Builders of clamping fixtures, small presses and transfer machines buy hydraulic cylinders one duty at a time, then stock spares for each. We want a range of seven double-acting hydraulic cylinders, A to G, that share spares. We expect to sell 500 of each a year, at an average making cost of €150.

The machine supplies VG32 oil and the valves, and holds a stopped load. Each cylinder must report both ends of its stroke to 24 V inputs through M8 plugs. Work is indoors, at 0 to 50 °C.

A and B bolt to an upright plate. C to G bolt to a flat bed. Plate and bed are drilled to our drawing. E and F make the most strokes, so their rod seals must be renewable with the barrel closed.

We are a hydraulics machine shop with two fitters. Tooling for any one piece may cost €4,000.

| | A | B | C | D | E | F | G |
|---|---|---|---|---|---|---|---|
| Oil, bar | 35 | 100 | 70 | 35 | 100 | 160 | 35 |
| Nominal push, kN | 17.6 | 31.2 | 5.6 | 4.4 | 8.0 | 12.9 | 6.9 |
| Stroke, mm | 100 | 50 | 125 | 100 | 80 | 100 | 125 |
| Speed, mm/s | 100 | 100 | 300 | 300 | 300 | 300 | 300 |
| Load hung on rod tip, kg | 18 | 31 | 6 | 4 | 8 | 13 | 7 |
| ISO 1179-1 port | G3/8 | G3/8 | G1/4 | G1/4 | G1/4 | G1/4 | G1/4 |
| Rod thread | M20 female | M16 female | M14x1.5 | M16x1.5 | M14x1.5 | M14x1.5 | M14x1.5 |

| Limit | Value |
|---|---|
| Pull | at least 60% of push |
| Landing speed | at most 120 mm/s; D's machine slows it |
| Cross-section, A and B, without fittings | 125 mm square |
| Rod axis above bed, E and F | at most 32 mm |
| Mass, each | at most 7 kg |
| Proof pressure | 1.5 times working |

**Design reasoning**

**From seven duties to bores and rods**

1. **Bores.** Push over pressure gives the area. A needs 17,600 / 3.5 = 5,030 mm², an 80 mm bore. The others come to 63 (B), 32 (C, E, F), 40 (D) and 50 mm (G).

2. **Rods.** They are 32 mm on A and B, 16 on C and 18 on D to G, so four cylinders share one rod seal, scraper and bush. A 28 mm rod would save B 0.1 kg, but A and B would then share neither rod seal nor scraper, which wear first. With 32 mm, B's pull is still 1 − 32²/63² = 74% of push. E and F are tightest on pull: 18 in 32 mm leaves 68% of the push, while a 22 mm rod would leave 53%. F is also nearest to buckling. Clamped at its bush, with 162 mm free and an unguided tip, it would buckle at about 100 kN. The give of the span behind the bush takes about a third off, which still leaves five times 12.9 kN.

3. **Hung load.** F again has the highest bearing pressure. Its 13 kg (127 N) at full stroke puts 127 × 237 / 68 = 443 N on the bush. Over 18 × 15 mm that is 1.6 MPa; oiled bronze takes 7 or more.

**Closing the barrel, three ways**

4. **A and B are blocks with the mounting bolts inside.** A side flange for M10 heads would add two 17.5 mm seats to A's 94 mm body, making 129 mm, too wide. Bolts through the corners keep A to 103 × 111 mm and B to 110 mm square. In steel, even a plain 94 mm square with A's bore and bolt holes weighs 6.6 kg before covers and rod, so the bodies are aluminium.

5. **A closes with retaining rings, B with a thread.** A's ring groove carries 17.6 kN on 477 mm², 37 MPa. The same groove depth at B's 72 mm diameter would carry 77 MPa. B's bronze cover therefore screws in by M72x1.5, at about 10 MPa of shear, and is itself the rod bearing. Full pressure lifts it off its preload, and with thread locker alone it could work loose and be blown out, so an M4 lock screw through the body bears on it behind the thread.

6. **C and D have screwed tubes; E, F and G have tie rods.** Screwing saves four rods and their nuts, which serves the cost aim. C's tube carries 5,630 / 232 = 24 MPa at its thread. F would carry 55 MPa there, from zero at each stroke; preloaded tie rods keep most of that swing off the threads. G's tube wall is only 2 mm, with no room for a thread. Thrust alone would put 100 MPa in the tie rods of E (M6), 88 in F's and 47 in G's (both M8); tightening puts in 166, 137 and 102 MPa.

7. **Lining up the ports.** A screwed cover stops at any angle. The head covers of C and D are backed off until their ports stand on top, then locked by a ring against the tube. The stroke grows by up to 1 mm.

**Seeing the piston through the wall**

8. **Reed switches and a ring magnet.** Limit switches on the rod would need outside brackets and a striker. A magnet between the piston halves needs no striker and keeps the switches on the barrel, but the barrel must be non-magnetic: aluminium for A, B, D and G, stainless 304 for C, E and F. Switches sit in grooves on A and B, on bands on C and D, and in tie-rod brackets on E to G.

9. **Walls.** F's tube, 38.1 over 32 mm, carries 93 MPa at its bore at 16 MPa. While the front cushion works, the trapped oil rises to about 12,870 / 490 = 26 MPa and the tube to 152 MPa. A's thinnest pressurised wall, 6.25 mm, carries 3.5 × 40.75 / 6.25 = 23 MPa. B has 10.9 mm under its switch grooves and carries 30 MPa; the groove roots are rounded to 2.5 mm against cracking.

**Stopping from 300 mm/s**

10. **Cushions on C, E, F and G.** A and B already run below 120 mm/s, and D's machine slows it. A plunger on each side of the piston enters a pocket, and the trapped oil leaves past a needle.

11. **Floating rings on E, F and G.** A piston can lie 0.07 mm off centre, so a rigid plunger needs at least that gap. A bronze ring that floats 0.25 mm each way runs with 0.02 mm. Leakage goes with the cube of the gap, so the rigid plunger would pass over 40 times as much. C, at 70 bar, uses a simpler lip seal, which also lets oil back in; E to G need a check ball for that.

**Seal changes and a low bed**

12. **A screwed gland on E and F** holds scraper, seal and bush. It comes out forwards by a pin socket, with the tie rods tight. Full pressure lifts F's off its preload, and each seal change breaks its thread locker, so an M4 screw locks it, as on E.

13. **E and F bolt from below.** G's kind of foot puts the axis 10 mm higher than half its cover, which would make 37 mm on F. Two M10 holes under each cover give 28.6 mm (E) and 27 mm (F). F's four screws must hold 12.9 kN by friction: 21 kN each at a coefficient of 0.15, so grade 8.8, which gives about 26. That needs bare, dry seats: the covers' undersides must be masked from paint, or the bed needs a stop behind F. C, D and G stand on angle feet with M8 screws.

**Making, at 500 of each a year**

- Bodies and switch brackets: extruded, sawn and machined. The constant section carries the switch grooves. Casting tools would be hard to pay for within €4,000.
- Tubes: drawn, turned at the ends and honed. Aluminium bores are honed 0.04 mm over, and hard anodising closes them to size.
- Covers, gland, pistons, plungers, valve parts and nuts: turned from bar. Square covers keep the bar's own flats.
- Rods: C45, turned, milled, ground and hard chromed.
- Bushes: phosphor bronze, ground outside and pressed in.
- Tie rods: drawn bar, threaded. Feet: sawn from rolled angle.
- Pistons: brass on B, C, E and F, aluminium on the rest.
- Shared pieces: bush 18 on D to G; piston 32 on C, E and F; the gland on E and F; the ring cushion set on E, F and G.
- Bought: nitrile seals, PTFE wear and backup rings, magnets, switches and their bands, plugs, balls, retaining rings, standard screws and most nuts.

**Assembly and service**

1. Fit rod seal, scraper and, except on B, the bush to each rod cover or gland. Screw the glands into their covers and tighten their lock screws.
2. Screw each needle into its retainer from inside and fit the two as one; add check valves and bleeds.
3. Build the piston on the rod. Nuts take 25 N m on C, D, E and G, 35 on F, 120 on A and 160 on B. F's gives 35 / (0.2 × 0.012) = 14.6 kN, above its 13.2 kN pull at proof pressure.
4. Slide the rod into the barrel and close it; on B, then tighten the cover's lock screw. On E, F and G the switch brackets are slipped over the near tie rods before these go in, and G's feet go on under the nuts. Tie-rod nuts take 4 (E), 8 (F) and 6 N m (G), crosswise.
5. Bleed and proof-test, then fit the feet of C and D and all switches. The 3 mm leads run along the barrel and round behind it to their plugs.

These sub-assemblies let two fitters work in parallel.

**Check against the brief**

| Target | Verdict |
|---|---|
| Push | Met as nominal thrust at standstill, before seal friction: 17.59, 31.17, 5.63, 4.40, 8.04, 12.87 and 6.87 kN |
| Stroke | Met; C and D up to 1 mm over |
| Speed | To be tested |
| Pull | Met; lowest 68% |
| Hung load | Met; at most 1.6 MPa mean pressure on a bearing |
| Ports, rod threads | Met |
| Landing speed | To be tested; needles start 0.1 to 0.6 mm open |
| Cross-section, A and B | Met: 103 × 111 and 110 × 110 mm |
| Axis height, E and F | Met: 28.6 and 27 mm |
| Mass | To be weighed; heaviest estimated at 5.9 kg (B) |
| Proof pressure | To be tested; F's tube reaches 139 MPa |
| 0 to 50 °C | Not shown. Reed switches usually stand 60 °C: the machine builders must tell us their hottest oil, and above 60 °C we need other switches. At 0 °C VG32 is about ten times as thick as at 40, so speed and landing need testing there too |
| End signals, M8 plugs | Plugs met; switching points to be tested |
| Seal change, E and F | Met, with the attachment off the rod and the gland's lock screw slackened |
| Sharing spares | Met on C to G by the shared pieces above, and on A and B by one rod seal and scraper, which wear first; A and B share no made piece |
| €150 average | Not costed; needs a priced parts list before release; served by shared pieces, screwed tubes and stock sections |
| €4,000 tooling | Not costed; extrusion dies are the only large tools, and each must be quoted first |

Weak spots:

- G needs 35 L/min at 300 mm/s through 6 mm passages. At 21 m/s each costs about 3 bar, so full push is not available at full speed. This stays open: buyers must say what push they need while moving. Passages of 8 mm would cut the loss to about 1 bar at the rear, but by less at the front, where the rod leaves a gap of only 1 mm before the passage.
- G's front cushion pocket is 20.1 mm, because the bush goes in through it. Its ring runs with 0.07 mm a side and leaks some 40 times as much. If G then lands too fast with the needle shut, this end needs its own ring, 0.1 mm larger.
- D has no cushion and relies on the machine's valve.
- Attachments on the rods of E and F should be tightened against the shoulder, to spare the thread relief from fatigue. F's needs over 8,800 × 0.2 × 0.014 = 25 N m to exceed its pull, and our drawing must say so.

Besides the tests and costing above, one bars release: no test has shown that the lock screws hold B's cover and F's gland while full pressure lifts them off their preload. Before release both need cycling at full pressure. If either turns, its lock screw needs a drilled seat to enter.

design.py (build123d, millimetres) builds the pieces and their assembly, and ends with product, the parts list, where each made piece names the folder of its shop programs. Its other words: bodies: what moves as one, the first standing still; joins: how the copies of a body hold; joints: a tree, each at 0 in the pose drawn; stops: copies that meet at the end of a range; cables: drawn only; order: each copy with the way it comes from, and how far; show: about six seconds of the product at work; stands: false if it is held, hung or bolted down; mounted: what a wall, door or bench holds; yearly: how many are made in a year; spec: the ratings, loads, sizes and flows of such a product; drives: what moves each axis; tools: tool points with their payload; tolerances: datums, sizes and fits that matter, by piece. Part 1 of 2:

FILE: design.py
"""A range of seven double-acting hydraulic cylinders: A and B compact, C and D round on feet, E, F and G with tie rods.

Each cylinder has its own frame: Z along the bore toward the rear from the front face, Y up, X toward the far side.
"""

import math
from collections import namedtuple
from types import SimpleNamespace as Sizes

from build123d import *


Thread = namedtuple("Thread", "d pitch")
Port = namedtuple("Port", "name thread drill spot")
Bush = namedtuple("Bush", "d length press")
Valve = namedtuple("Valve", "angle offset floor")  # the side that it is on, how far off the middle, its seat's distance from the axis
Bleed = namedtuple("Bleed", "angle x y z")  # the side that it is on, where it draws from the chamber, how far it is from the tube

# ---------------------------------------------------------------- sizes that all share

EDGE = 0.5
RING_LEAD = (0.4, 1)  # chamfers that are not 45 degrees: across, along
SEAL_LEAD = (1.2, 2.6)
ROD_PLAY = 0.08  # 0.04 is left over the chrome
SLIP = 0.1  # spigots and pilots
STEM_PLAY = 0.04  # of all that is centred on a piston's stem
CLOSING = 0.8  # the share of a bush's interference by which its bore closes as it is pressed in
SQUEEZE, STRETCH = 0.2, 0.04  # of an O-ring's cord and bore
GROOVE_WIDTH = {1: 1.4, 1.5: 2.1, 2: 2.7, 3: 3.8}  # by cord
GROOVE_LAND = 2.1  # from an O-ring groove to the end of its spigot
BACKUP = 1.3
DRILL_POINT = 118

# ISO 1179-1 ports: a spot face for the seal, and under it 12 of full thread for the stud and two pitches for the tap's lead
G_1_4 = Port("G1/4", Thread(13.157, 1.337), 11.8, 21)
G_3_8 = Port("G3/8", Thread(16.662, 1.337), 15, 24.5)
PORT = Sizes(spot=0.5, tapped=14.7, depth=16.8, chamfer=0.4, through=2)  # D's break into the pocket, and are tapped right through
PORT_RELIEF = Sizes(deep=0.75, ramp=2)  # in the bores of A and B: the piston seal passes the front port without touching its edge
HONE_RELIEF = Sizes(deep=0.75, width=3)  # the stones run out into it at the floor of B
HONED_OVER = 0.04  # an aluminium barrel is honed over its bore, and its hard anodising closes it to size
PASSAGE = 6  # from a port into the cylinder

# Along the rod from a gland's outer face: scraper, rod seal, bush; from 100 bar a backup ring lies before the seal and moves it in
SCRAPER_LIP, SCRAPER_END, SEAL_START, SEAL_END, BUSH_START = 1.5, 6, 8.5, 14, 15.5
ROD_SEAL_WIDTH, LAND_PLAY, OIL_LAND_PLAY, LIP_BITE = 5, 0.2, 1, 0.3
ROD_SEAL = {16: 22, 18: 24, 32: 40}  # by rod: outside
BUSH = {16: Bush(18, 15, 0.05), 18: Bush(20, 15, 0.05), 32: Bush(36, 30, 0.08)}  # by rod; ground, in a reamed seat (32: bored)

# Pistons
# Wear ring and stem let a piston lie 0.07 off centre at most, so its lands stay 0.13 to 0.27 from the bore.
PISTON_PLAY, PISTON_GROOVE, PISTON_SEAL_WIDTH = 0.4, 6.3, 6
BACKED = (32, 63)  # bores that work at 70 to 160 bar: a backup ring on each side of the seal
PISTON_SEAL = {32: 26, 40: 32, 50: 40, 63: 53, 80: 70}  # by bore: the groove's root
SEAL_HALF_LONGER = {32: 2}  # by bore: room for the backup rings between full lands
WEAR_WALL, WEAR_PLAY, WEAR_SLIP = 1.5, 0.3, 0.06
MAGNET_WIDTH, MAGNET_GAP = 5, 1
MAGNET_SECTION = {32: 4, 40: 5, 50: 5, 63: 5, 80: 5}  # by bore
HUB = MAGNET_WIDTH + 0.2  # the nut clamps the hub, not the brittle magnet on it
STOP_RING = Sizes(d=26, high=0.6)  # a cushioned piston lands on this alone, so oil from the bypasses reaches the rest of its face
OIL_RECESS = 1  # the same for D and the floor of B, which have it in the stop
STEM_CORD, STEM_OVER = 1.5, 2
PISTON_WASHER = Sizes(bore=21, d=37, thick=3, seat=37.5)  # ISO 7089 M20, sunk in both faces of B's brass piston to spread shoulder and nut
SMALL_STEM, LARGE_STEM = Thread(12, 1.25), Thread(20, 1.5)
NUTS = {"M3": (3, 5.5, 2.4), "M6": (6, 10, 5.2), "M8": (8, 13, 6.8), "M4x0.5": (4, 7, 2), "M12x1.25": (12, 18, 10.8),
        "M14x1.5": (14, 21, 7), "M16x1.5": (16, 24, 8), "M20x1.5": (20, 30, 18)}  # thread, flats, height
SELF_LOCKING = {"M12x1.25": 14.4, "M20x1.5": 24}  # the piston nuts' height over their nylon ring
FLATS_LENGTH, RELIEF, NUT_BACK = 8, 3, 3.5
RELIEF_ROOT = 1  # the corners of the relief behind a rod's thread are rounded against fatigue
NECK = (0.5, 1.8)  # a rod's flats lie on a neck that the seal's lip clears, and a cone leads up from it: across, along

# Cushions. C's collar and spear run into a lip seal in the cover.
# Those of E, F and G carry a bronze ring, which floats 0.25 each way, finds the middle of the pocket and seals on the carrier's flange.
# Behind its lead-in a shallow taper closes the gap by degrees; then the needle alone sets the speed.
SMALL_CUSHION = Sizes(d=18, length=15, pocket=18.4, bypass=2.5, end_d=17, flats=15)
LARGE_CUSHION = Sizes(d=20, length=20, pocket=20, bypass=3, end_d=18, flats=16)
CUSHION_TAPER = (0.5, 5)
CUSHION_SEAL = Sizes(d=22, width=3, groove=3.15, land=2)
CUSHION_RING = Sizes(play=0.04, bore=16.5, end_play=0.2, lead=(0.3, 1), taper=(0.05, 5))
CARRIER = Sizes(d=16, flange=19.2, thick=2)  # the washer between carrier and piston has the flange's sizes
SPEAR_END = 5  # a spear's flats lie beyond the taper, clear of lip and pocket

# Needle and check valves
VALVE = Sizes(thread=Thread(8, 0.75), bore=6, seat=2.5, runout=1.2, cord=1, backup=0.8, depth=15.5, recess=19)
# A needle, as it stands when shut. It goes into its retainer from inside: after `lift`, three turns, its shoulder stops on the retainer's nose,
# with O-ring and backup ring still 0.7 within the sealing bore.
NEEDLE = Sizes(thread=Thread(4, 0.5), tip=(1.6, -1.5), neck=(3.1, 1), land=2, groove=2.8, shoulder=5.8, relief=1.1, lift=1.5, sealed=7.6, long=22, short=11.5)
RETAINER = Sizes(flats=12.7, head=3, relief=1.3)
CHECK = Sizes(ball=4, nose=4.2, groove=5, sealed=8.4)
SMALL_KEY, LARGE_KEY = Sizes(flats=2, depth=2, pilot=2.4), Sizes(flats=4, depth=2.6, pilot=3)
BYPASS_SHORT = 0.3  # of a valve's bore: how far short of its axis the bypass ends
BLEED = Sizes(thread=Thread(6, 1), screw=8, depth=12, ball=4, seat=2.5, short=0.3)

# The head covers of C and D are screwed home, backed off half a turn, then further until their ports line up, and locked by a ring against the tube
LOCK_RING = Sizes(width=5, gap=0.5)

# The screwed gland of E and F
GLAND = Sizes(boss_d=36, boss=10, thread=Thread(32, 1.5), threaded=11, plain=16.25, lead=2.5, pilot=28, length=25, cord=1.5,
              pins=Sizes(d=3, depth=4, radius=15.5, angle=0, count=4))
GLAND_LOCK = Sizes(x=-6, z=14, thread=Thread(4, 0.7), screw=10)  # it breaks into the wide bore, ahead of the O-ring's lead-in
SIDE_MOUNT = Sizes(x=9, thread=Thread(10, 1.5), tapped=13, depth=15.5)  # E and F bolt down by two holes under each cover

# Switches, their T-slot, and what holds them
SLOT = Sizes(neck=4.5, lip=2, width=6.5, depth=6.5, play=0.3, root=2.5)  # the round root keeps the pressure wall of B from cracking
SWITCH = Sizes(length=30, screw_z=4, thread=Thread(2.5, 0.45), screw=6, boot_d=3.8, boot=4, lead=3)
BRACKET = Sizes(length=22, out=8, wall=6.5, slot=12, down=18, corner=4, thread=Thread(3, 0.5), screw=4, play=0.2)
BAND = Sizes(width=8, thick=0.5, ear=9, screw_x=5, screw=16, hole=3.4, tight=0.3)  # tight: under the tube's diameter with its ears on the saddle
HOLDER = Sizes(length=22, height=12, out=8.5, lug=9)
PLUG = Sizes(d=9, length=32, boot=8, nut=9, pin=1, pin_circle=3.4, pitch=12)  # M8 three-pole plug, IEC 61076-2-104

LEAD_BEND = 11

CIRCLIP = Sizes(bore=85, groove=88.5, thick=3, width=3.15, edge=5.3, back=8.6, eye=3.5, gap=24, turn=245, play=0.25)  # DIN 472 85 x 3; play: behind the cover
BOLT_HOLE, BOLT_SEAT, BOLT_SEAT_DEPTH = 11, 17.5, 11  # for ISO 4762 M10
STOP_BOSS = 10  # keeps the piston clear of the ports in A and B

# ---------------------------------------------------------------- the seven cylinders
# bar: working pressure; speed: mm a second; spot, height, yaw: where it lies on the bench; tip: the rod beyond the front face.
# Tubes, square covers, nuts and feet have the sizes of the stock that they are cut from.
# opened: how far the needles stand off their seats, to land the piston at about 100 mm a second or less.
# switches: set so that each reed (10 behind its tip, 20 in B's) is within 5 of the magnet at its end of the stroke.

A = Sizes(name="A", bore=80, rod=32, stroke=100, bar=35, speed=100, spot=(420, 849), height=51.5, yaw=3,
          tip=16, end=Thread(20, 2.5), threaded=25, flats=27, scraper=42, piston=44, wear=12, stem=LARGE_STEM, cushion=None, cord=3,
          length=245, bolts=40, side=47, ridge=(31, 35, 59.5), rib=(7, 3), slot_x=23.5, port=G_3_8, ports=((0, 49), (0, 203)),
          front_stop=54, flange=8, boss=48, pocket=(38, 28), relief=(44, 54), switches=(63, 165))
B = Sizes(name="B", bore=63, rod=32, stroke=50, bar=100, speed=100, spot=(638, 651), height=55, yaw=-2,
          tip=16, end=Thread(16, 2), threaded=20, flats=27, scraper=42, piston=36, wear=9, stem=LARGE_STEM, cushion=None, cord=2,
          length=170, bolts=44, side=49, recess=(26, 33), slot_y=8.5, port=G_3_8, ports=((-16, 41), (16, 136)),
          front_stop=45, cover_thread=Thread(72, 1.5), cover_threaded=16, cover_lock=19.5, flange=22, boss=48, pocket=(44, 28), oil_recess=54, relief=(37, 45),
          pins=Sizes(d=6, depth=6, radius=28, angle=110, count=2), switches=(39, 93))
C = Sizes(name="C", bore=32, rod=16, stroke=125, bar=70, speed=300, spot=(225, 608), height=40, yaw=1,
          tip=62, end=Thread(14, 1.5), threaded=20, flats=13, scraper=24, piston=30, wear=6.5, stem=SMALL_STEM, cushion=SMALL_CUSHION, cord=1.5,
          tube=38.1, spigot=17, tube_thread=Thread(34, 1), tube_threaded=8.5, square=47.6, across=62, front=29, rear=24,
          nose=22, nose_thread=Thread(30, 1.5), nose_nut=(41.3, 10), port=G_1_4, ports=(11, 12), pocket_depth=33,
          needle=Valve(180, -7.5, 9.5), opened=0.15, check=None, valves=(5.5, 5.5), bypass=12.9, bleed=Bleed(0, 7.5, 10.5, 4.5), lock_ring=(38.1, 41),
          foot=Sizes(width=80, toe=44.5, thick=8, top=28, bolts=(27, 31), hole=9), switches=(47, 204), clock=18)
D = Sizes(name="D", bore=40, rod=18, stroke=100, bar=35, speed=300, spot=(324, 382), height=40, yaw=1.5,
          tip=64, end=Thread(16, 1.5), threaded=22, flats=15, scraper=26, piston=44, wear=12, stem=SMALL_STEM, cushion=None, cord=2,
          tube=48.3, spigot=28, tube_thread=Thread(43, 1), tube_threaded=16, square=46, across=50, front=30, rear=25,
          nose=23, nose_thread=Thread(33, 1.5), nose_nut=(44.5, 10), port=G_1_4, ports=(12, 11.5), pocket=22, pocket_depth=43, oil_recess=33,
          needle=None, check=None, bleed=None, lock_ring=(47.6, 50),
          foot=Sizes(width=76, toe=41.3, thick=8, top=29, bolts=(26, 29), hole=9), switches=(62, 203), clock=4)
E = Sizes(name="E", bore=32, rod=18, stroke=80, bar=100, speed=300, spot=(-53, 370), height=28.575, yaw=1,
          tip=45, end=Thread(14, 1.5), threaded=20, flats=15, scraper=26, piston=30, wear=6.5, stem=SMALL_STEM, cushion=LARGE_CUSHION, cord=1.5,
          tube=38.1, spigot=9, square=57.15, corner=1.5, front=54, rear=29, nose=0, port=G_1_4, ports=(16, 14), pocket_depth=28,
          needle=Valve(180, 5, 11), opened=0.15, check=Valve(0, 0, 11.5), valves=(18, 14), bypass=12.45, bleed=Bleed(0, 7, 10.5, 5),
          ties=20, tie=Thread(6, 1), tie_bar=5.4, tie_hole=6.6, tie_tapped=12, switches=(67, 171))
F = Sizes(name="F", bore=32, rod=18, stroke=100, bar=160, speed=300, spot=(-66, 193), height=27, yaw=2,
          tip=55, end=Thread(14, 1.5), threaded=25, flats=15, scraper=26, piston=30, wear=6.5, stem=SMALL_STEM, cushion=LARGE_CUSHION, cord=1.5,
          tube=38.1, spigot=9, square=54, corner=1.5, front=49, rear=29, nose=0, port=G_1_4, ports=(15.5, 15), pocket_depth=28,
          needle=Valve(180, 0, 11.5), opened=0.1, check=Valve(0, 0, 11.5), valves=(18, 15), bypass=12.45, bleed=Bleed(0, 7, 10.5, 5),
          ties=19.25, tie=Thread(8, 1.25), tie_bar=7.938, tie_hole=8.5, tie_tapped=0, switches=(67, 186))  # its nuts' corners stay above its underside
G = Sizes(name="G", bore=50, rod=18, stroke=125, bar=35, speed=300, spot=(-3, 0), height=45, yaw=-2,
          tip=61, end=Thread(14, 1.5), threaded=22, flats=15, scraper=26, piston=30, wear=6.5, stem=SMALL_STEM, cushion=LARGE_CUSHION, cord=2,
          tube=54, spigot=8, square=70, corner=8, front=27, rear=25, nose=22, nose_d=40, port=G_1_4, ports=(12, 13), pocket_depth=27,
          needle=Valve(0, 6, 19.5), opened=0.6, check=Valve(0, -6, 19), valves=(14, 14), bypass=21, bleed=Bleed(90, 15, 14, 7),
          ties=26, tie=Thread(8, 1.25), tie_bar=7.938, tie_hole=8.5, tie_tapped=0,
          foot=Sizes(width=70, toe=35, thick=6.35, bolts=(22, 25), hole=9), switches=(44, 188))
COMPACT, ROUND, TIED = (A, B), (C, D), (E, F, G)
UNITS = COMPACT + ROUND + TIED
TOE_CORNER, FOOT_PLAY, TIE_OVER, TIE_THREADED = 4, 0.3, 2.5, 16

for u in COMPACT:
    u.home = u.front_stop + u.stroke + u.piston  # the piston's rear face, drawn in
for u in ROUND + TIED:
    u.lock = LOCK_RING.width + LOCK_RING.gap if u in ROUND else 0  # from the tube to the head cover's shoulder
    u.runout = 2 * u.tube_thread.pitch if u in ROUND else 0  # the relief of a cover's thread; the head cover's lies under its lock ring
    u.spigots = (u.spigot, u.spigot + u.lock - u.runout)
    u.home = u.front + u.spigot + u.stroke + u.piston
    u.rear_seat = u.home + u.spigots[1]
    u.barrel = u.rear_seat - u.lock - u.front
    u.length = u.rear_seat + u.rear
for u in UNITS:
    u.honed = u.bore + HONED_OVER * (u in (A, B, D, G))
    u.collar = u.cushion.length if u.cushion else 0
    u.shoulder = u.home - u.piston - u.collar
    u.seal_half = (u.piston - HUB) / 2 + SEAL_HALF_LONGER.get(u.bore, 0)
    u.guide_half = u.piston - HUB - u.seal_half
    u.stop = STOP_RING.high if u.cushion else 0
    u.seal_z, u.wear_z = (u.seal_half + u.stop) / 2, (u.guide_half - u.stop) / 2  # the middles of their grooves, each in its half
    u.seal_root = PISTON_SEAL[u.bore]
    u.backup = BACKUP if u.bar >= 100 else 0
    u.ring_z = CIRCLIP.edge + CIRCLIP.thick if u is A else 0
    u.push = u.bar / 10 * math.pi / 4 * u.bore**2
    turn = math.radians(u.yaw)
    u.frame = Plane((*u.spot, u.height), x_dir=(-math.sin(turn), math.cos(turn), 0), z_dir=(math.cos(turn), math.sin(turn), 0))

# ---------------------------------------------------------------- turned sections and holes

Step = namedtuple("Step", "d end first last", defaults=(EDGE, EDGE))  # a diameter, where it ends, the chamfers of its two edges
Groove = namedtuple("Groove", "d start end")
Screwed = namedtuple("Screwed", "thread start end")  # a thread runs from its open end
Turned = namedtuple("Turned", "start outer inner grooves recesses male female", defaults=((),) * 5)
Drilled = namedtuple("Drilled", "at along d depth flat thread tapped sink reamed", defaults=(False, None, 0, 0, False))


def size(thread):
    return f"M{thread.d:g}" if thread in ((3, 0.5), (6, 1), (8, 1.25), (10, 1.5)) else f"M{thread.d:g}x{thread.pitch:g}"


def core(thread):
    return round(thread.d - thread.pitch, 1)


def point(d):
    return d / 2 / math.tan(math.radians(DRILL_POINT / 2))


def corners(start, steps, bore=False):
    """The (diameter, z) corners of a stepped outline, with its outside edges chamfered."""
    way, points = (1 if bore else -1), []
    for k, step in enumerate(steps):
        for z, inward, chamfer_size, beside in ((start, 1, step.first, k - 1), (step.end, -1, step.last, k + 1)):
            room = way * (steps[beside].d - step.d) / 2 if 0 <= beside < len(steps) else math.inf
            across, along = chamfer_size if isinstance(chamfer_size, tuple) else (chamfer_size, chamfer_size)
            if step.d and room > 0 and across:
                cut = min(across, room)
                points += [(step.d + 2 * way * cut, z), (step.d, z + inward * along * cut / across)][::inward]
            else:
                points.append((step.d, z))
        start = step.end
    return [p for p, q in zip(points, [None] + points) if q is None or math.dist(p, q) > 1e-6]


def half_section(points, cuts=()):
    """A face in the XZ plane from (diameter, z) corners, less rectangles (d0, d1, z0, z1)."""
    with BuildSketch(Plane.XZ) as sketch:
        with BuildLine():
            Polyline(*[(d / 2, z) for d, z in points], close=True)
        make_face()
        for d0, d1, z0, z1 in cuts:
            with Locations((d0 / 2, z0)):
                Rectangle((d1 - d0) / 2, z1 - z0, align=Align.MIN, mode=Mode.SUBTRACT)
    return sketch.sketch


def section(turned):
    """The half section of a turned piece, with its grooves."""
    outer = corners(turned.start, turned.outer)
    inner = corners(turned.start, turned.inner or [Step(0, turned.outer[-1].end)], bore=True)
    widest = max(d for d, z in outer) + 1
    return half_section(outer + inner[::-1], [(g.d, widest, g.start, g.end) for g in turned.grooves] + [(0, *g) for g in turned.recesses])


def hole_section(hole):
    """The half section of a drilled hole, in its place."""
    mouth = hole.thread.d if hole.thread else hole.d
    points = [(0, 0), (hole.sink, 0), (mouth, (hole.sink - mouth) / 2)] if hole.sink else [(0, 0), (mouth, 0)]
    if hole.thread:
        points += [(mouth, hole.tapped)] + [(hole.d, hole.tapped)] * (hole.tapped < hole.depth)
    if hole.tapped < hole.depth:
        points.append((hole.d, hole.depth))
    points.append((0, hole.depth + (0 if hole.flat else point(hole.d))))
    return Plane(hole.at, z_dir=hole.along).location * half_section(points)


def ring_groove(bore, cord, end, backup=0):
    """An O-ring's groove in a spigot that ends at z = end."""
    return Groove(bore - 2 * cord * (1 - SQUEEZE), end - GROOVE_LAND - GROOVE_WIDTH[cord] - backup, end - GROOVE_LAND)


def port_holes(port, x, top, z, down_to, more=0):
    """Spot face and thread, and a passage where the tapping drill does not reach the oil."""
    face, down = top - PORT.spot, (0, -1, 0)
    holes = [Drilled((x, top, z), down, port.spot, PORT.spot, True),
             Drilled((x, face, z), down, port.drill, PORT.depth + more, False, port.thread, PORT.tapped + more, port.thread.d + 2 * PORT.chamfer)]
    return holes + [Drilled((x, face, z), down, PASSAGE, face - down_to)] * (face - PORT.depth - point(port.drill) > down_to)


def pin_holes(pins, z=0):
    """For a pin spanner, in the face at z."""
    places = [Rot(Z=pins.angle + 360 * k / pins.count) * Pos(pins.radius, 0, z) for k in range(pins.count)]
    return [Drilled((p.position.X, p.position.Y, z), (0, 0, 1), pins.d, pins.depth) for p in places]


def square_of(half):
    return [(x * half, y * half) for x, y in ((-1, 1), (1, 1), (1, -1), (-1, -1))]


def sealed_bore(u, face):
    """The bore of a gland from its outer face to the bush: its steps, and the grooves of scraper and rod seal."""
    seal_end = face + SEAL_END + u.backup
    steps = [Step(u.scraper - 2 * SCRAPER_LIP, face + SCRAPER_END, 0.3, 0), Step(u.rod + LAND_PLAY, seal_end, 0, 0),
             Step(u.rod + OIL_LAND_PLAY, face + BUSH_START + u.backup, 0, 0)]
    return steps, [Groove(u.scraper, face + SCRAPER_LIP, face + SCRAPER_END), Groove(ROD_SEAL[u.rod], face + SEAL_START, seal_end)]


def plain_turned(turned, holes=()):
    with BuildPart() as piece:
        revolve(section(turned), Axis.Z)
        for hole in holes:
            revolve(hole_section(hole), Axis(hole.at, hole.along), mode=Mode.SUBTRACT)
    return piece.part


def from_hexagon(turned, flats):
    """A piece that is turned from hexagon bar."""
    with BuildPart() as piece:
        with BuildSketch(Plane.XY.offset(turned.start)):
            RegularPolygon(flats / 2, 6, major_radius=False)
        extrude(amount=turned.outer[-1].end - turned.start)
        revolve(section(turned), Axis.Z, mode=Mode.INTERSECT)
    return piece.part


def hexagon_step(flats, end):
    """The round that takes in a hexagon and bevels its corners."""
    across = flats / math.cos(math.radians(30)) + 1
    bevel = ((across - flats) / 2 + 0.3, (across - flats) / 4)
    return Step(across, end, bevel, bevel)


def flatted(turned, flats, start, end, holes=()):
    """A turned piece with two spanner flats; its thread relief, if it has one, has round corners."""
    with BuildPart() as piece:
        revolve(section(turned), Axis.Z)
        for relief in turned.grooves:
            fillet([e for e in piece.edges().filter_by(GeomType.CIRCLE) if abs(2 * e.radius - relief.d) < 0.01], RELIEF_ROOT)
        with BuildSketch(Plane.XY.offset(start)):
            with GridLocations(2 * flats, 1, 2, 1):
                Rectangle(flats, 2 * flats)
        extrude(amount=end - start, mode=Mode.SUBTRACT)
        for hole in holes:
            revolve(hole_section(hole), Axis(hole.at, hole.along), mode=Mode.SUBTRACT)
    return piece.part


# ---------------------------------------------------------------- rods and pistons; z = 0 at the rod's shoulder and the piston's front


def rod_turned(u):
    tip, nut_face = -u.shoulder - u.tip, u.collar + u.piston
    end = nut_face + (u.collar - 1 if u.cushion else SELF_LOCKING[size(u.stem)] + STEM_OVER)
    stem, stem_thread = Step(u.stem.d, end, last=1), Screwed(u.stem, end, nut_face - STEM_OVER)
    start, stop = rod_flats(u)[1:]
    shank = [Step(u.rod - 2 * NECK[0], stop + EDGE, 1 if u in COMPACT else EDGE), Step(u.rod - ROD_PLAY, 0, NECK, 0.3), stem]
    if u in COMPACT:
        return Turned(tip, shank, male=[stem_thread])
    return Turned(tip, [Step(u.end.d, start, 1), *shank],
                  grooves=[Groove(u.end.d - 1.5 * u.end.pitch, start - RELIEF, start)], male=[Screwed(u.end, tip, start - RELIEF), stem_thread])


def rod_flats(u):
    start = -u.shoulder - u.tip + (0 if u in COMPACT else u.threaded)
    return u.flats, start, start + FLATS_LENGTH + (2 if u in COMPACT else 0)


def rod_holes(u):
    return [Drilled((0, 0, rod_turned(u).start), (0, 0, 1), core(u.end), u.threaded + 3 * u.end.pitch, False, u.end, u.threaded, u.end.d + 1)] * (u in COMPACT)


def rod(u):
    flats, start, stop = rod_flats(u)
    return flatted(rod_turned(u), flats, start - RELIEF_ROOT, stop, rod_holes(u))  # the flats run out into the relief


def magnet_bore(u):
    return u.bore - 2 * (MAGNET_GAP + MAGNET_SECTION[u.bore])


def piston_turned(u):
    """The half with the seal; its hub carries the magnet and, inside, the O-ring on the stem"""
    end, stop = u.seal_half + HUB, [Step(STOP_RING.d, u.stop, 0.2)] if u.cushion else []
    seat = [Step(PISTON_WASHER.seat, PISTON_WASHER.thick, 0.3)] if u is B else []
    groove = PISTON_GROOVE + 2 * BACKUP * (u.bore in BACKED)
    return Turned(0, [*stop, Step(u.bore - PISTON_PLAY, u.seal_half), Step(magnet_bore(u) - 2 * SLIP, end, last=0.3)],
                  [*seat, Step(u.stem.d + STEM_PLAY, end - GROOVE_WIDTH[STEM_CORD], 0.3, 0), Step(u.stem.d + 2 * STEM_CORD * (1 - SQUEEZE), end, last=0.3)],
                  [Groove(u.seal_root, u.seal_z - groove / 2, u.seal_z + groove / 2)])


def guide_turned(u):
    """The half with the wear ring, which also shuts the magnet in"""
    end, stop = u.guide_half, [Step(STOP_RING.d, u.guide_half, last=0.2)] if u.cushion else []
    seat = [Step(PISTON_WASHER.seat, end, last=0.3)] if u is B else []
    return Turned(0, [Step(u.bore - PISTON_PLAY, end - u.stop), *stop], [Step(u.stem.d + STEM_PLAY, end - PISTON_WASHER.thick * len(seat), 0.3, 0.3), *seat],
                  [Groove(u.bore - WEAR_SLIP - 2 * WEAR_WALL, u.wear_z - u.wear / 2, u.wear_z + u.wear / 2)])


RING_ROOM = LARGE_CUSHION.length - 2 * CARRIER.thick  # between a carrier's flange and its washer


def collar_turned(c):
    """The front cushion plunger of C, or the carrier of a front cushion ring"""
    if c is SMALL_CUSHION:
        outer = [Step(c.d, c.length, CUSHION_TAPER, 0.3)]
    else:
        outer = [Step(CARRIER.flange, CARRIER.thick, EDGE, 0.2), Step(CARRIER.d, CARRIER.thick + RING_ROOM, last=0.2)]
    return Turned(0, outer, [Step(SMALL_STEM.d + STEM_PLAY, outer[-1].end, 0.3, 0.2)])


def spear_turned(c):
    """The piston nut of a cushioned cylinder, which is also its rear plunger or carries its rear cushion ring"""
    if c is SMALL_CUSHION:
        outer = [Step(c.d, c.length, 0.3, CUSHION_TAPER)]
    else:
        outer = [Step(CARRIER.d, RING_ROOM, 0.2), Step(CARRIER.flange, RING_ROOM + CARRIER.thick, 0.2, 0.2)]
    end = outer[-1].end + SPEAR_END
    return Turned(0, [*outer, Step(c.end_d, end)], [Step(SMALL_STEM.d, end, 0.3, 0.3)], female=[Screwed(SMALL_STEM, 0, end)])


def spear_flats(c):
    end = spear_turned(c).outer[-1].end
    return c.flats, end - SPEAR_END + EDGE, end


def cushion_ring_turned():
    """z = 0 at the end that leads into the pocket"""
    r, length = CUSHION_RING, RING_ROOM - CUSHION_RING.end_play
    d = LARGE_CUSHION.d - r.play
    return Turned(0, [Step(d - 2 * r.taper[0], r.lead[1], r.lead), Step(d, length, r.taper, 0.2)], [Step(r.bore, length, 0.2, 0.2)])


def cushion_washer_turned():
    """It shuts a cushion ring in, and spreads the carrier's load on the piston"""
    return Turned(0, [Step(CARRIER.flange, CARRIER.thick, 0.2, 0.2)], [Step(SMALL_STEM.d + STEM_PLAY, CARRIER.thick, 0.2, 0.2)])


def bush_turned(rod_d):
    """As it is before pressing, which closes its bore to the rod's size"""
    b = BUSH[rod_d]
    return Turned(0, [Step(b.d + b.press, b.length, (0.3, 1), 0.2)], [Step(round(rod_d + CLOSING * b.press, 2), b.length, 0.2, 0.2)])


# ---------------------------------------------------------------- compact cylinders


def slot_section():
    """A switch's T-slot below the face y = 0."""
    with BuildSketch() as slot:
        with Locations((0, -SLOT.depth)):
            Rectangle(SLOT.width, SLOT.depth - SLOT.lip, align=(Align.CENTER, Align.MIN))
        fillet(slot.vertices().group_by(Axis.Y)[0], SLOT.root)
        fillet(slot.vertices().group_by(Axis.Y)[-1], EDGE)
        Rectangle(SLOT.neck, 2 * SLOT.lip + 1)
    return slot.sketch


def slots(u):
    """Where the T-slots lie, with Y out of the face."""
    if u is A:
        return [Pos(x, u.height) for x in (u.slot_x, -u.slot_x)]
    return [Rot(Z=turn) * Pos(x, u.side) for turn in (90, 180, 270) for x in (u.slot_y, -u.slot_y)]


def body_section(u):
    lobe = u.height - u.bolts
    with BuildSketch() as profile:
        if u is A:
            top, foot, high = u.ridge
            Rectangle(2 * u.side, 2 * u.side)
            Rectangle(2 * u.bolts, u.height, align=(Align.CENTER, Align.MIN))
            with Locations(*square_of(u.bolts)):
                Circle(lobe)
            Polygon((-foot / 2, u.height), (foot / 2, u.height), (top / 2, high), (-top / 2, high), align=None)
            fillet([v for v in profile.vertices() if abs(abs(v.X) - u.side) < 0.01 or abs(v.Y + u.side) < 0.01], 3)
            fillet([v for v in profile.vertices() if v.Y > u.height + 1], 2)
            with PolarLocations(u.side, 3, 180, 270):
                with GridLocations(1, 2 * u.rib[0], 1, 2):
                    RectangleRounded(2 * (u.height - u.side), u.rib[1], 1)
        else:
            inner, outer = u.recess
            RectangleRounded(2 * u.height, 2 * u.height, lobe)
            with PolarLocations(0, 3, 180, 270):
                Polygon((u.side, -inner), (u.height, -outer), (u.height, outer), (u.side, inner), align=None, mode=Mode.SUBTRACT)
            fillet([v for v in profile.vertices() if abs(max(abs(v.X), abs(v.Y)) - u.side) < 0.01], 4)
        for place in slots(u):
            add(place * slot_section(), mode=Mode.SUBTRACT)
        with Locations(*square_of(u.bolts)):
            Circle(BOLT_HOLE / 2, mode=Mode.SUBTRACT)
    return profile.sketch


def body_turned(u):
    """The bore, inside a round that takes in the whole profile"""
    outer = [Step(3 * u.height, u.length, 0, 0)]
    if u is A:
        seat, ring = u.ring_z + u.flange + CIRCLIP.play, u.ring_z - CIRCLIP.thick
        return Turned(0, outer, [Step(CIRCLIP.bore, seat), Step(u.honed, u.length - seat, SEAL_LEAD, SEAL_LEAD), Step(CIRCLIP.bore, u.length)],
                      recesses=[Groove(CIRCLIP.groove, z, z + CIRCLIP.width) for z in (ring, u.length - ring - CIRCLIP.width)])
    tapped = u.cover_threaded + 1
    return Turned(0, outer, [Step(u.cover_thread.d, tapped, 0.8), Step(core(u.cover_thread), u.flange, 0), Step(u.honed, u.home, SEAL_LEAD),
                             Step(u.oil_recess, u.home + OIL_RECESS, 0.3), Step(u.pocket[0], u.home + u.pocket[1]), Step(0, u.length)],
                  recesses=[Groove(u.bore + 2 * HONE_RELIEF.deep, u.home - HONE_RELIEF.width, u.home)], female=[Screwed(u.cover_thread, 0, tapped)])


def port_relief(u):
    """The (diameter, z) corners of the relief under the front port; its ramps run on into the bore."""
    (start, end), r = u.relief, PORT_RELIEF
    return [(u.bore - r.deep, start - 1.5 * r.ramp), (u.bore + 2 * r.deep, start), (u.bore + 2 * r.deep, end), (u.bore - r.deep, end + 1.5 * r.ramp)]


def cover_land(u):
    """The diameter behind the thread of B's rod cover, where its lock screw bears."""
    return core(u.cover_thread) - 1


def body_holes(u):
    top = u.ridge[2] if u is A else u.height
    floors = (u.bore / 2 - 3,) * 2 if u is A else (u.bore / 2 - 9, 8)
    holes = [h for (x, z), floor in zip(u.ports, floors) for h in port_holes(u.port, x, top, z, floor)]
    if u is B:  # for the rod cover's lock screw, between the slots of the near side
        depth = u.side - cover_land(u) / 2 + 2
        holes.append(Drilled((-u.side, 0, u.cover_lock), (1, 0, 0), core(GLAND_LOCK.thread), depth, False, GLAND_LOCK.thread, depth))
    return holes + [Drilled((x, y, z), (0, 0, way), BOLT_SEAT, BOLT_SEAT_DEPTH, True) for z, way in ((0, 1), (u.length, -1)) for x, y in square_of(u.bolts)]


def body(u):
    with BuildPart() as piece:
        extrude(body_section(u), amount=u.length, dir=(0, 0, 1))
        revolve(section(body_turned(u)), Axis.Z, mode=Mode.INTERSECT)
        revolve(half_section(port_relief(u)), Axis.Z, mode=Mode.SUBTRACT)
        for hole in body_holes(u):
            revolve(hole_section(hole), Axis(hole.at, hole.along), mode=Mode.SUBTRACT)
    return piece.part


def compact_cover_turned(u, rear=False):
    """z = 0 at the outer face."""
    end = (u.length - u.home if rear else u.front_stop) - u.ring_z
    pilot = [Step(u.bore - SLIP, end - STOP_BOSS, last=RING_LEAD), Step(u.boss, end)]
    grooves = [ring_groove(u.bore, u.cord, end - STOP_BOSS, u.backup)]
    bore, recesses = sealed_bore(u, 0)
    if u is B:  # the bronze is itself the rod's bearing
        outer = [Step(u.cover_thread.d, u.cover_threaded, 1, 1), Step(cover_land(u), u.flange), *pilot]
        return Turned(0, outer, [bore[0], Step(u.rod, end, 0)], grooves, recesses, [Screwed(u.cover_thread, 0, u.cover_threaded)])
    outer = [Step(CIRCLIP.bore - 2 * SLIP, u.flange, last=0.3), *pilot]
    if rear:
        return Turned(0, outer, [Step(0, end - u.pocket[1]), Step(u.pocket[0], end)], grooves)
    return Turned(0, outer, [*bore, Step(BUSH[u.rod].d, end)], grooves, recesses)


def make_rod_cover_b():
    return plain_turned(compact_cover_turned(B), pin_holes(B.pins))


# ---------------------------------------------------------------- round and tie-rod cylinders
# A cover has z = 0 at its shoulder toward the tube and its spigot toward +z; a head cover is turned about Y to fit.


def tube_turned(u):
    outer = [Step(u.tube, u.barrel, 0.3, 0.3)]
    if u in TIED:
        lead = SEAL_LEAD if u.tube - u.bore > 5 else (0.9, 2.5)
        return Turned(0, outer, [Step(u.honed, u.barrel, lead, lead)])
    thread, front = u.tube_thread, u.tube_threaded + 0.5  # screwed ends
    rear, plain = u.barrel - front + u.runout, 1.5 * thread.pitch
    inner = [Step(thread.d, front, 0.3), Step(core(thread), front + plain, 0), Step(u.honed, rear - plain, SEAL_LEAD, SEAL_LEAD),
             Step(core(thread), rear, last=0), Step(thread.d, u.barrel, last=0.3)]
    return Turned(0, outer, inner, female=[Screwed(thread, 0, front), Screwed(thread, u.barrel, rear)])


def lock_ring_turned(u):
    """Hexagon bar with its corners turned off"""
    return Turned(0, [Step(u.lock_ring[1], LOCK_RING.width)], [Step(u.tube_thread.d, LOCK_RING.width, 0.3, 0.3)], female=[Screwed(u.tube_thread, 0, LOCK_RING.width)])


def cover_turned(u, rear):
    face, spigot = -(u.rear if rear else u.front), u.spigots[rear]
    start = face - (0 if rear and u in TIED else u.nose)
    outer, grooves, recesses, male, female = [], [ring_groove(u.bore, u.cord, spigot, u.backup)], [], [], []
    if u in ROUND:
        thread, threaded = u.tube_thread, u.tube_threaded + spigot - u.spigot
        outer = [Step(u.nose_thread.d, face, 1), Step(u.across, 0, 1, 1), Step(thread.d, threaded, last=0.7 * thread.pitch)]
        grooves.append(Groove(thread.d - 1.6 * thread.pitch, 0, u.runout))
        male = [Screwed(u.nose_thread, start, face - u.foot.thick + 2), Screwed(thread, threaded, u.runout)]
    else:
        outer = ([Step(u.nose_d, face, 1)] if start < face else []) + [Step(1.5 * u.square, 0, 0, 0)]
    outer.append(Step(u.bore - SLIP, spigot, last=RING_LEAD))
    pocket = [Step(u.cushion.pocket, spigot)] if u.cushion else [Step(u.pocket, spigot - OIL_RECESS), Step(u.oil_recess, spigot, last=0.3)]
    if rear:
        inner = [Step(0, u.spigot - u.pocket_depth), *pocket]
    elif u.nose:
        bore, recesses = sealed_bore(u, start)
        pocket[0] = pocket[0]._replace(d=max(pocket[0].d, BUSH[u.rod].d + SLIP))  # the bush goes in through it
        inner = [*bore, Step(BUSH[u.rod].d, start + BUSH_START + BUSH[u.rod].length, last=(0.3, 1)), *pocket]
    else:
        tapped = face + GLAND.threaded + 1
        inner = [Step(GLAND.thread.d, tapped, 0.3), Step(core(GLAND.thread), face + GLAND.plain, 0),
                 Step(GLAND.pilot, face + GLAND.length + EDGE, ((core(GLAND.thread) - GLAND.pilot) / 2, GLAND.lead)), *pocket]
        female = [Screwed(GLAND.thread, face, tapped)]
    if u is C:
        end = spigot - CUSHION_SEAL.land
        recesses.append(Groove(CUSHION_SEAL.d, end - CUSHION_SEAL.groove, end))
    return Turned(start, outer, inner, grooves, recesses, male, female)


def outward(angle, rear=False):
    """The way out of a cover on the side at that angle."""
    turn = math.radians(180 - angle if rear else angle)
    return Vector(round(math.cos(turn)), round(math.sin(turn)), 0)


def valve_seat(u, valve, rear):
    """The middle of a valve's seat in its cover, with Z pointing out."""
    out = outward(valve.angle, rear)
    return Plane(out * valve.floor + Vector(0, valve.offset, -u.valves[rear]), x_dir=(0, 0, 1), z_dir=out)


def bleed_foot(u, rear):
    """Where an air bleed meets its passage from the top of the chamber."""
    return Vector(-u.bleed.x if rear else u.bleed.x, u.bleed.y, -u.bleed.z)


def bleed_mouth(u, rear):
    """An air bleed on its cover's face, with Z pointing out."""
    out, low = outward(u.bleed.angle, rear), bleed_foot(u, rear)
    return Plane(low + out * (u.square / 2 - low.dot(out)), x_dir=(0, 0, 1), z_dir=out)


def valve_holes(u, valve, sealed, rear):
    """Thread, sealing bore, seat to the pocket and bypass to the chamber."""
    c, v, seat, spigot = u.cushion, VALVE, valve_seat(u, valve, rear), u.spigots[rear]
    face = u.square / 2 - valve.floor
    depth = min(face, v.depth) if valve is u.needle else face
    mouth, along = tuple(seat.origin + seat.z_dir * depth), tuple(-seat.z_dir)
    bypass = seat.origin + seat.z_dir * (math.sqrt(u.bypass**2 - valve.offset**2) - valve.floor)
    holes = [Drilled(tuple(seat.origin + seat.z_dir * face), along, v.recess, face - depth, True)] * (face > depth)
    return holes + [Drilled(mouth, along, core(v.thread), depth - sealed, False, v.thread, depth - sealed - v.runout, v.thread.d + 0.4),
                    Drilled(mouth, along, v.bore, depth, True, reamed=True),
                    Drilled(mouth, along, v.seat, depth + valve.floor - math.sqrt((c.pocket / 2) ** 2 - (abs(valve.offset) + v.seat / 2) ** 2) + EDGE),
                    Drilled((bypass.X, bypass.Y, spigot), (0, 0, -1), c.bypass, spigot + u.valves[rear] - BYPASS_SHORT * v.bore - point(c.bypass))]


def bleed_holes(u, rear):
    mouth, low, spigot = bleed_mouth(u, rear), bleed_foot(u, rear), u.spigots[rear]
    at, along = tuple(mouth.origin), tuple(-mouth.z_dir)
    return [Drilled(at, along, core(BLEED.thread), BLEED.depth, True, BLEED.thread, BLEED.depth - 2, BLEED.thread.d + 0.4),
            Drilled(at, along, BLEED.seat, (mouth.origin - low).length + EDGE),
            Drilled((low.X, low.Y, spigot), (0, 0, -1), BLEED.seat, spigot + u.bleed.z - BLEED.short - point(BLEED.seat))]


def cover_holes(u, rear):
    half, inward = u.square / 2, (0, 0, -1)
    holes = port_holes(u.port, 0, half, -u.ports[rear], PASSAGE, PORT.through * (u is D))
    for valve, sealed in ((u.needle, NEEDLE.sealed), (u.check, CHECK.sealed)):
        holes += valve_holes(u, valve, sealed, rear) if valve else []
    if u.bleed:
        holes += bleed_holes(u, rear)
    if u in TIED and rear and u.tie_tapped:
        holes += [Drilled((x, y, 0), inward, core(u.tie), u.tie_tapped + 5, False, u.tie, u.tie_tapped + 2, u.tie.d + 0.4) for x, y in square_of(u.ties)]
    elif u in TIED:
        holes += [Drilled((x, y, 0), inward, u.tie_hole, (u.rear if rear else u.front) + EDGE) for x, y in square_of(u.ties)]
    if u in (E, F):
        m = SIDE_MOUNT
        holes += [Drilled((x, -half, -u.ports[rear]), (0, 1, 0), core(m.thread), m.depth, False, m.thread, m.tapped, m.thread.d + 0.4) for x in (-m.x, m.x)]
    if u in (E, F) and not rear:
        depth = half - lock_tip() + 2
        holes.append(Drilled((GLAND_LOCK.x, half, GLAND_LOCK.z - u.front), (0, -1, 0), core(GLAND_LOCK.thread), depth, False, GLAND_LOCK.thread, depth))
    return holes


def lock_tip():
    """The height at which the gland's lock screw bears on its pilot."""
    return math.sqrt(((GLAND.pilot - SLIP) / 2) ** 2 - (abs(GLAND_LOCK.x) - 0.39 * GLAND_LOCK.thread.d) ** 2)


def cover(u, rear=False):
    turned = cover_turned(u, rear)
    with BuildPart() as piece:
        with BuildSketch(Plane.XY.offset(turned.start)):
            if u in TIED:
                RectangleRounded(u.square, u.square, u.corner)
            else:  # C is square; D is round, with flats at top and bottom
                Rectangle(u.square if u is C else u.across + 1, u.square)
        extrude(amount=u.spigots[rear] - turned.start)
        revolve(section(turned), Axis.Z, mode=Mode.INTERSECT)
        for hole in cover_holes(u, rear):
            revolve(hole_section(hole), Axis(hole.at, hole.along), mode=Mode.SUBTRACT)
    return piece.part


def gland_turned():
    """z = 0 on the cover's front face."""
    bore, recesses = sealed_bore(E, -GLAND.boss)
    thread = GLAND.thread
    return Turned(-GLAND.boss, [Step(GLAND.boss_d, 0, EDGE, 0.2), Step(thread.d, GLAND.threaded, last=1), Step(GLAND.pilot - SLIP, GLAND.length, last=RING_LEAD)],
                  [*bore, Step(BUSH[E.rod].d, GLAND.length)], [ring_groove(GLAND.pilot, GLAND.cord, GLAND.length, BACKUP), Groove(thread.d - 1.5 * thread.pitch, 0, RELIEF)],
                  recesses, [Screwed(thread, GLAND.threaded, RELIEF)])


def gland_holes():
    return pin_holes(GLAND.pins, -GLAND.boss)


def valve_groove(start):
    """For an O-ring and, on its outer side, a backup ring."""
    return Groove(VALVE.bore - 2 * VALVE.cord * (1 - SQUEEZE), start, start + GROOVE_WIDTH[VALVE.cord] + VALVE.backup)


def needle_turned(end):
    """z = 0 at the seat when it is shut."""
    n, first = NEEDLE, NEEDLE.shoulder + NEEDLE.relief
    cone = Step(n.neck[0], n.land, ((n.neck[0] - n.tip[0]) / 2, n.neck[1] - n.tip[1]))
    return Turned(n.tip[1], [cone, Step(VALVE.bore - SLIP, n.shoulder, 0.3, 0.2), Step(n.thread.d, end, last=0.4)],
                  grooves=[valve_groove(n.groove), Groove(n.thread.d - 1.6 * n.thread.pitch, n.shoulder, first)], male=[Screwed(n.thread, end, first)])


def on_cone(sealed, d):
    """The height at which the cone that a valve's tapping drill leaves has the diameter d."""
    return sealed - point(core(VALVE.thread)) + point(d)


def valve_thread(sealed, end):
    """The thread of a plug or retainer stops short of where the tap ended."""
    return Screwed(VALVE.thread, end, sealed + VALVE.runout + 1.5 * VALVE.thread.pitch)


def check_plug_turned():
    """z = 0 at the seat. Its shoulder is tightened on the tapping drill's cone, which sets the ball's lift"""
    screwed, land, shoulder = valve_thread(CHECK.sealed, VALVE.depth), VALVE.bore - SLIP, core(VALVE.thread) - 2 * SLIP
    bevel = ((shoulder - land) / 2, point(shoulder) - point(land))
    return Turned(CHECK.nose, [Step(land, on_cone(CHECK.sealed, land), 0.3), Step(shoulder, screwed.end, bevel), Step(VALVE.thread.d, screwed.start)],
                  grooves=[valve_groove(CHECK.groove)], male=[screwed])


def retainer_turned(sunk=False):
    """z = 0 at the valve's seat. It is tightened on its hexagon, or, sunk flush in C, on the tapping drill's cone."""
    nose, shoulder = NEEDLE.shoulder + NEEDLE.lift, core(VALVE.thread) - 2 * SLIP
    if sunk:
        end, rise = C.square / 2 - C.needle.floor, on_cone(NEEDLE.sealed, shoulder) - nose
        screwed, tapped = valve_thread(NEEDLE.sealed, end), end - LARGE_KEY.pilot
        return Turned(nose, [Step(shoulder, screwed.end, (rise / point(2), rise)), Step(VALVE.thread.d, end)], [Step(NEEDLE.thread.d, end, 0.1, 0)],
                      male=[screwed], female=[Screwed(NEEDLE.thread, nose, tapped)])
    end, relief = VALVE.depth + RETAINER.head, Groove(VALVE.thread.d - 1.6 * VALVE.thread.pitch, VALVE.depth - RETAINER.relief, VALVE.depth)
    first = valve_thread(NEEDLE.sealed, end).end
    return Turned(nose, [Step(shoulder, first, 0.6), Step(VALVE.thread.d, VALVE.depth), hexagon_step(RETAINER.flats, end)], [Step(NEEDLE.thread.d, end, 0.1, 0.1)],
                  [relief], male=[Screwed(VALVE.thread, first, relief.start)], female=[Screwed(NEEDLE.thread, nose, end)])


def key_pilot(turned, key):
    return Drilled((0, 0, turned.outer[-1].end), (0, 0, -1), key.flats + SLIP, key.pilot)


def socket_screw(turned, key):
    """A turned piece with a hexagon socket in its outer end."""
    pilot = key_pilot(turned, key)
    with BuildPart() as piece:
        revolve(section(turned), Axis.Z)
        revolve(hole_section(pilot), Axis.Z, mode=Mode.SUBTRACT)
        with BuildSketch(Plane(pilot.at)):
            RegularPolygon(key.flats / 2 + SLIP / 4, 6, major_radius=False)
        extrude(amount=-key.depth, mode=Mode.SUBTRACT)
    return piece.part


def tie_grip(u):
    """Where the tie rods' nuts bear, at the front and the rear."""
    plate = u.foot.thick if u is G else 0
    return -plate, u.length + plate


def tie_turned(u):
    """Drawn bar, threaded at each end (rolled on E, die-cut on F and G); z = 0 under the front nut."""
    over, (front, rear) = NUTS[size(u.tie)][2] + TIE_OVER, tie_grip(u)
    end = (u.rear_seat + u.tie_tapped if u.tie_tapped else rear + over) - front
    first, last = Screwed(u.tie, -over, TIE_THREADED - over), Screwed(u.tie, end, end - TIE_THREADED)
    return Turned(-over, [Step(u.tie.d, first.end, last=0), Step(u.tie_bar, last.end), Step(u.tie.d, end, first=0)], male=[first, last])


def nose_nut_turned(u):
    flats, height = u.nose_nut
    return Turned(0, [hexagon_step(flats, height)], [Step(u.nose_thread.d, height, 0.3, 0.3)], female=[Screwed(u.nose_thread, 0, height)])


def foot_tangent(u):
    """Where a round cylinder's foot runs from its slope into its crown."""
    f, base = u.foot, u.foot.thick - u.height
    turn = math.atan2(base, f.width / 2) + math.acos(f.top / math.hypot(base, f.width / 2))
    return f.top * math.cos(turn), f.top * math.sin(turn)


def foot_outline(u):
    """The upright of a foot, about the cylinder's axis."""
    f = u.foot
    base = f.thick - u.height
    with BuildSketch() as upright:
        if u is G:
            with Locations((0, -u.height)):
                Rectangle(f.width, u.height + u.square / 2, align=(Align.CENTER, Align.MIN))
            fillet(upright.vertices().group_by(Axis.Y)[-1], u.corner)
        else:
            x, y = foot_tangent(u)
            with BuildLine():
                Polyline((-x, y), (-f.width / 2, base), (-f.width / 2, -u.height), (f.width / 2, -u.height), (f.width / 2, base), (x, y))
                ThreePointArc((x, y), (0, f.top), (-x, y))
            make_face()
    return upright.sketch


def foot_eye(u):
    return (u.nose_d if u is G else u.nose_thread.d) + FOOT_PLAY


def foot_holes(u):
    f = u.foot
    holes = [Drilled((x, -u.height, f.bolts[1]), (0, 1, 0), f.hole, f.thick + EDGE) for x in (-f.bolts[0], f.bolts[0])]
    return holes + ([Drilled((x, y, 0), (0, 0, 1), u.tie_hole, f.thick + EDGE) for x, y in square_of(u.ties)] if u is G else [])


def foot(u):
    """z = 0 on the cover, and the toe points to +z; the rolled angle has no root radius"""
    f = u.foot
    with BuildPart() as piece:
        extrude(foot_outline(u), amount=f.thick, dir=(0, 0, 1))
        with Locations((0, -u.height, 0)):
            Box(f.width, f.thick, f.toe, align=(Align.CENTER, Align.MIN, Align.MIN))
        fillet(piece.edges().filter_by(Axis.Y).group_by(Axis.Z)[-1], TOE_CORNER)
        Hole(foot_eye(u) / 2)
        for hole in foot_holes(u):
            revolve(hole_section(hole), Axis(hole.at, hole.along), mode=Mode.SUBTRACT)
    return piece.part


def bracket_slot(u):
    return Pos(-u.ties - BRACKET.out, u.ties - BRACKET.slot) * Rot(Z=90)


def bracket_section(u):
    """It hangs on a near tie rod and lies on the tube; its hook is a closed eye"""
    with BuildSketch() as profile:
        with Locations((-u.ties - BRACKET.out, u.ties - BRACKET.down)):
            Rectangle(BRACKET.out + BRACKET.wall, BRACKET.down + BRACKET.wall, align=Align.MIN)
        fillet(profile.vertices().group_by(Axis.Y)[-1], BRACKET.corner)
        Circle(u.tube / 2, mode=Mode.SUBTRACT)
        add(bracket_slot(u) * slot_section(), mode=Mode.SUBTRACT)
        with Locations((u.tie_bar / 2 - u.ties, u.ties)):  # it passes over the thread, and its screw draws it against the rod
            Circle((u.tie.d + BRACKET.play) / 2, align=(Align.MAX, Align.CENTER), mode=Mode.SUBTRACT)
    return profile.sketch


def bracket_hole(u):
    return Drilled((-u.ties - BRACKET.out, u.ties, BRACKET.length / 2), (1, 0, 0), core(BRACKET.thread), BRACKET.out, False, BRACKET.thread, BRACKET.out)


def bracket(u):
    hole = bracket_hole(u)
    with BuildPart() as piece:
        extrude(bracket_section(u), amount=BRACKET.length, dir=(0, 0, 1))
        revolve(hole_section(hole), Axis(hole.at, hole.along), mode=Mode.SUBTRACT)
    return piece.part


# ---------------------------------------------------------------- the made pieces


def make_body_a():
    return body(A)


def make_body_b():
    return body(B)


def make_rod_cover_a():
    return plain_turned(compact_cover_turned(A))


def make_rear_plug_a():
    return plain_turned(compact_cover_turned(A, rear=True))


def make_tube_c():
    return plain_turned(tube_turned(C))


def make_rod_cover_c():
    return cover(C)


def make_head_cover_c():
    return cover(C, rear=True)


def make_tube_d():
    return plain_turned(tube_turned(D))


def make_rod_cover_d():
    return cover(D)


def make_head_cover_d():
    return cover(D, rear=True)


def make_tube_e():
    return plain_turned(tube_turned(E))


def make_rod_cover_e():
    return cover(E)


def make_head_cover_e():
    return cover(E, rear=True)


def make_tube_f():
    return plain_turned(tube_turned(F))


def make_rod_cover_f():
    return cover(F)


def make_head_cover_f():
    return cover(F, rear=True)


def make_tube_g():
    return plain_turned(tube_turned(G))


def make_rod_cover_g():
    return cover(G)


def make_head_cover_g():
    return cover(G, rear=True)


def make_gland():
    return plain_turned(gland_turned(), gland_holes())


def make_bush_16():
    return plain_turned(bush_turned(C.rod))


def make_bush_18():
    return plain_turned(bush_turned(D.rod))


def make_bush_32():
    return plain_turned(bush_turned(A.rod))


def make_rod_a():
    return rod(A)


def make_rod_b():
    return rod(B)


def make_rod_c():
    return rod(C)


def make_rod_d():
    return rod(D)


def make_rod_e():
    return rod(E)


def make_rod_f():
    return rod(F)


def make_rod_g():
    return rod(G)


def make_piston_32():
    return plain_turned(piston_turned(C))


def make_piston_guide_32():
    return plain_turned(guide_turned(C))


def make_piston_40():
    return plain_turned(piston_turned(D))


def make_piston_guide_40():
    return plain_turned(guide_turned(D))


def make_piston_50():
    return plain_turned(piston_turned(G))


def make_piston_guide_50():
    return plain_turned(guide_turned(G))


def make_piston_63():
    return plain_turned(piston_turned(B))


def make_piston_guide_63():
    return plain_turned(guide_turned(B))


def make_piston_80():
    return plain_turned(piston_turned(A))


def make_piston_guide_80():
    return plain_turned(guide_turned(A))


def make_cushion_collar_18():
    return plain_turned(collar_turned(SMALL_CUSHION))


def make_cushion_spear_18():
    return flatted(spear_turned(SMALL_CUSHION), *spear_flats(SMALL_CUSHION))

def make_cushion_collar_20():
    return plain_turned(collar_turned(LARGE_CUSHION))


def make_cushion_spear_20():
    return flatted(spear_turned(LARGE_CUSHION), *spear_flats(LARGE_CUSHION))


def make_cushion_ring():
    return plain_turned(cushion_ring_turned())


def make_cushion_washer():
    return plain_turned(cushion_washer_turned())


def make_cushion_needle():
    return socket_screw(needle_turned(NEEDLE.long), SMALL_KEY)


def make_cushion_needle_c():
    return socket_screw(needle_turned(NEEDLE.short), SMALL_KEY)


def make_needle_retainer():
    return from_hexagon(retainer_turned(), RETAINER.flats)


def make_needle_retainer_c():
    return socket_screw(retainer_turned(sunk=True), LARGE_KEY)


def make_check_plug():
    return socket_screw(check_plug_turned(), LARGE_KEY)


def make_tie_rod_e():
    return plain_turned(tie_turned(E))


def make_tie_rod_f():
    return plain_turned(tie_turned(F))


def make_tie_rod_g():
    return plain_turned(tie_turned(G))


def make_foot_c():
    return foot(C)


def make_foot_d():
    return foot(D)


def make_foot_g():
    return foot(G)


def make_mounting_nut_c():
    return from_hexagon(nose_nut_turned(C), C.nose_nut[0])


def make_mounting_nut_d():
    return from_hexagon(nose_nut_turned(D), D.nose_nut[0])


def make_lock_ring_c():
    return from_hexagon(lock_ring_turned(C), C.lock_ring[0])


def make_lock_ring_d():
    return from_hexagon(lock_ring_turned(D), D.lock_ring[0])


def make_switch_bracket_e():
    return bracket(E)


def make_switch_bracket_f():
    return bracket(F)


def make_switch_bracket_g():
    return bracket(G)


# ---------------------------------------------------------------- bought pieces; seals are drawn into what they press


def ring(points):
    with BuildPart() as piece:
        revolve(half_section(points), Axis.Z)
    return piece.part


def flat_ring(bore, outside, width, split=0):
    with BuildPart() as piece:
        with BuildSketch():
            Circle(outside / 2)
            Circle(bore / 2, mode=Mode.SUBTRACT)
            if split:
                Rectangle(split, outside, align=(Align.CENTER, Align.MIN), mode=Mode.SUBTRACT)
        extrude(amount=width)
    return piece.part


def o_ring_bore(groove_root, cord):
    """The stock size that sits in a groove with that root."""
    if cord == 1:  # the smallest rings come in steps of 0.2
        return round(5 * groove_root / (1 + STRETCH)) / 5
    return round(2 * (groove_root - cord * SQUEEZE)) / 2


def o_ring(bore, cord):
    with BuildPart() as piece:
        Torus((bore + cord) / 2, cord / 2)
    return piece.part


def rod_seal(d):
    """A U-ring with its lips toward +z."""
    out, w, bite = ROD_SEAL[d], ROD_SEAL_WIDTH, 2 * LIP_BITE
    return ring([(d + 0.2, 0), (out, 0), (out, w / 2), (out + bite, w - 1), (out - 0.6, w), (out - 2, w), ((d + out) / 2, w / 2),
                 (d + 2, w), (d + 0.6, w), (d - bite, w - 1), (d + 0.2, w / 2)])


def scraper(u):
    """z = 0 at the gland's outer face."""
    mouth = u.scraper - 2 * SCRAPER_LIP
    return ring([(u.rod - 2 * LIP_BITE, -0.8), (u.rod + 1, -0.8), (u.rod + 3, 0.3), (mouth, 0.3), (mouth, SCRAPER_LIP), (u.scraper, SCRAPER_LIP),
                 (u.scraper, SCRAPER_END), (u.rod + 3, SCRAPER_END), (u.rod + 2, SCRAPER_LIP)])


def piston_seal(u):
    """A double-acting seal with a lip toward each chamber, about z = 0."""
    root, w, middle = u.seal_root, PISTON_SEAL_WIDTH / 2, (u.seal_root + u.bore) / 2
    side = [(root - 2 * LIP_BITE, w - 1), (root + 0.6, w), (middle - 1.2, w), (middle, w - 2), (middle + 1.2, w), (u.bore - 0.6, w), (u.bore + 2 * LIP_BITE, w - 1)]
    return ring([(root, 0), *side, (u.bore, 0), *[(d, -z) for d, z in side[::-1]]])


def cushion_seal():
    """Its lip points to +z: it shuts on the plunger as that comes in, and lets oil by on the way out."""
    d, s = SMALL_CUSHION.d, CUSHION_SEAL
    return ring([(d + 0.6, 0), (s.d, 0), (s.d, s.width), (s.d - 1.2, s.width), (s.d - 1.8, 1.2), (d + 0.8, s.width), (d - LIP_BITE, s.width - EDGE)])


def circlip():
    c = CIRCLIP
    eyes = [tuple((Rot(Z=way * c.gap / 2) * Pos(c.groove / 2 - c.back / 2 - 1.5, 0)).position)[:2] for way in (1, -1)]
    with BuildPart() as piece:
        with BuildSketch():
            Circle(c.groove / 2)
            with Locations((c.back / 4, 0)):
                Circle(c.groove / 2 - 0.75 * c.back, mode=Mode.SUBTRACT)
            with Locations(*eyes):
                Circle(c.back / 2)
                Circle(c.eye / 2, mode=Mode.SUBTRACT)
            Rectangle(c.groove, 2 * eyes[0][1] - c.back + 1, align=(Align.MIN, Align.CENTER), mode=Mode.SUBTRACT)
        extrude(amount=c.thick)
    return piece.part


def nut(name):
    d, flats, height = NUTS[name]
    across = flats / math.cos(math.radians(30)) + 0.1
    bevel = 0.4 * (across - flats)
    with BuildPart() as piece:
        with BuildSketch():
            RegularPolygon(flats / 2, 6, major_radius=False)
        extrude(amount=height)
        revolve(half_section([(d, 0), (flats - 0.1, 0), (across, bevel), (across, height - bevel), (flats - 0.1, height), (d, height)]), Axis.Z, mode=Mode.INTERSECT)
        if name in SELF_LOCKING:
            revolve(half_section([(d, height), (0.94 * flats, height), (0.8 * flats, SELF_LOCKING[name]), (d, SELF_LOCKING[name])]), Axis.Z)
    return piece.part


def set_screw(d, length):
    with BuildPart() as piece:
        revolve(half_section([(0, 0), (d, 0), (d, 0.12 * d - length), (0.76 * d, -length), (0, -length)]), Axis.Z)
        with BuildSketch():
            RegularPolygon(d / 4, 6, major_radius=False)
        extrude(amount=-d / 2, mode=Mode.SUBTRACT)
    return piece.part


def band_screw():
    with BuildPart() as piece:
        revolve(half_section([(0, 2.4), (3.2, 2.4), (5.6, 1.1), (5.6, 0), (3, 0), (3, -BAND.screw), (0, -BAND.screw)]), Axis.Z)
        with BuildSketch(Plane.XY.offset(2.4)):
            Rectangle(3, 0.7)
            Rectangle(0.7, 3)
        extrude(amount=-1.5, mode=Mode.SUBTRACT)
    return piece.part


def ball(d):
    with BuildPart() as piece:
        Sphere(d / 2)
    return piece.part


LEAD_Y = (SLOT.play - SLOT.depth - SLOT.lip) / 2
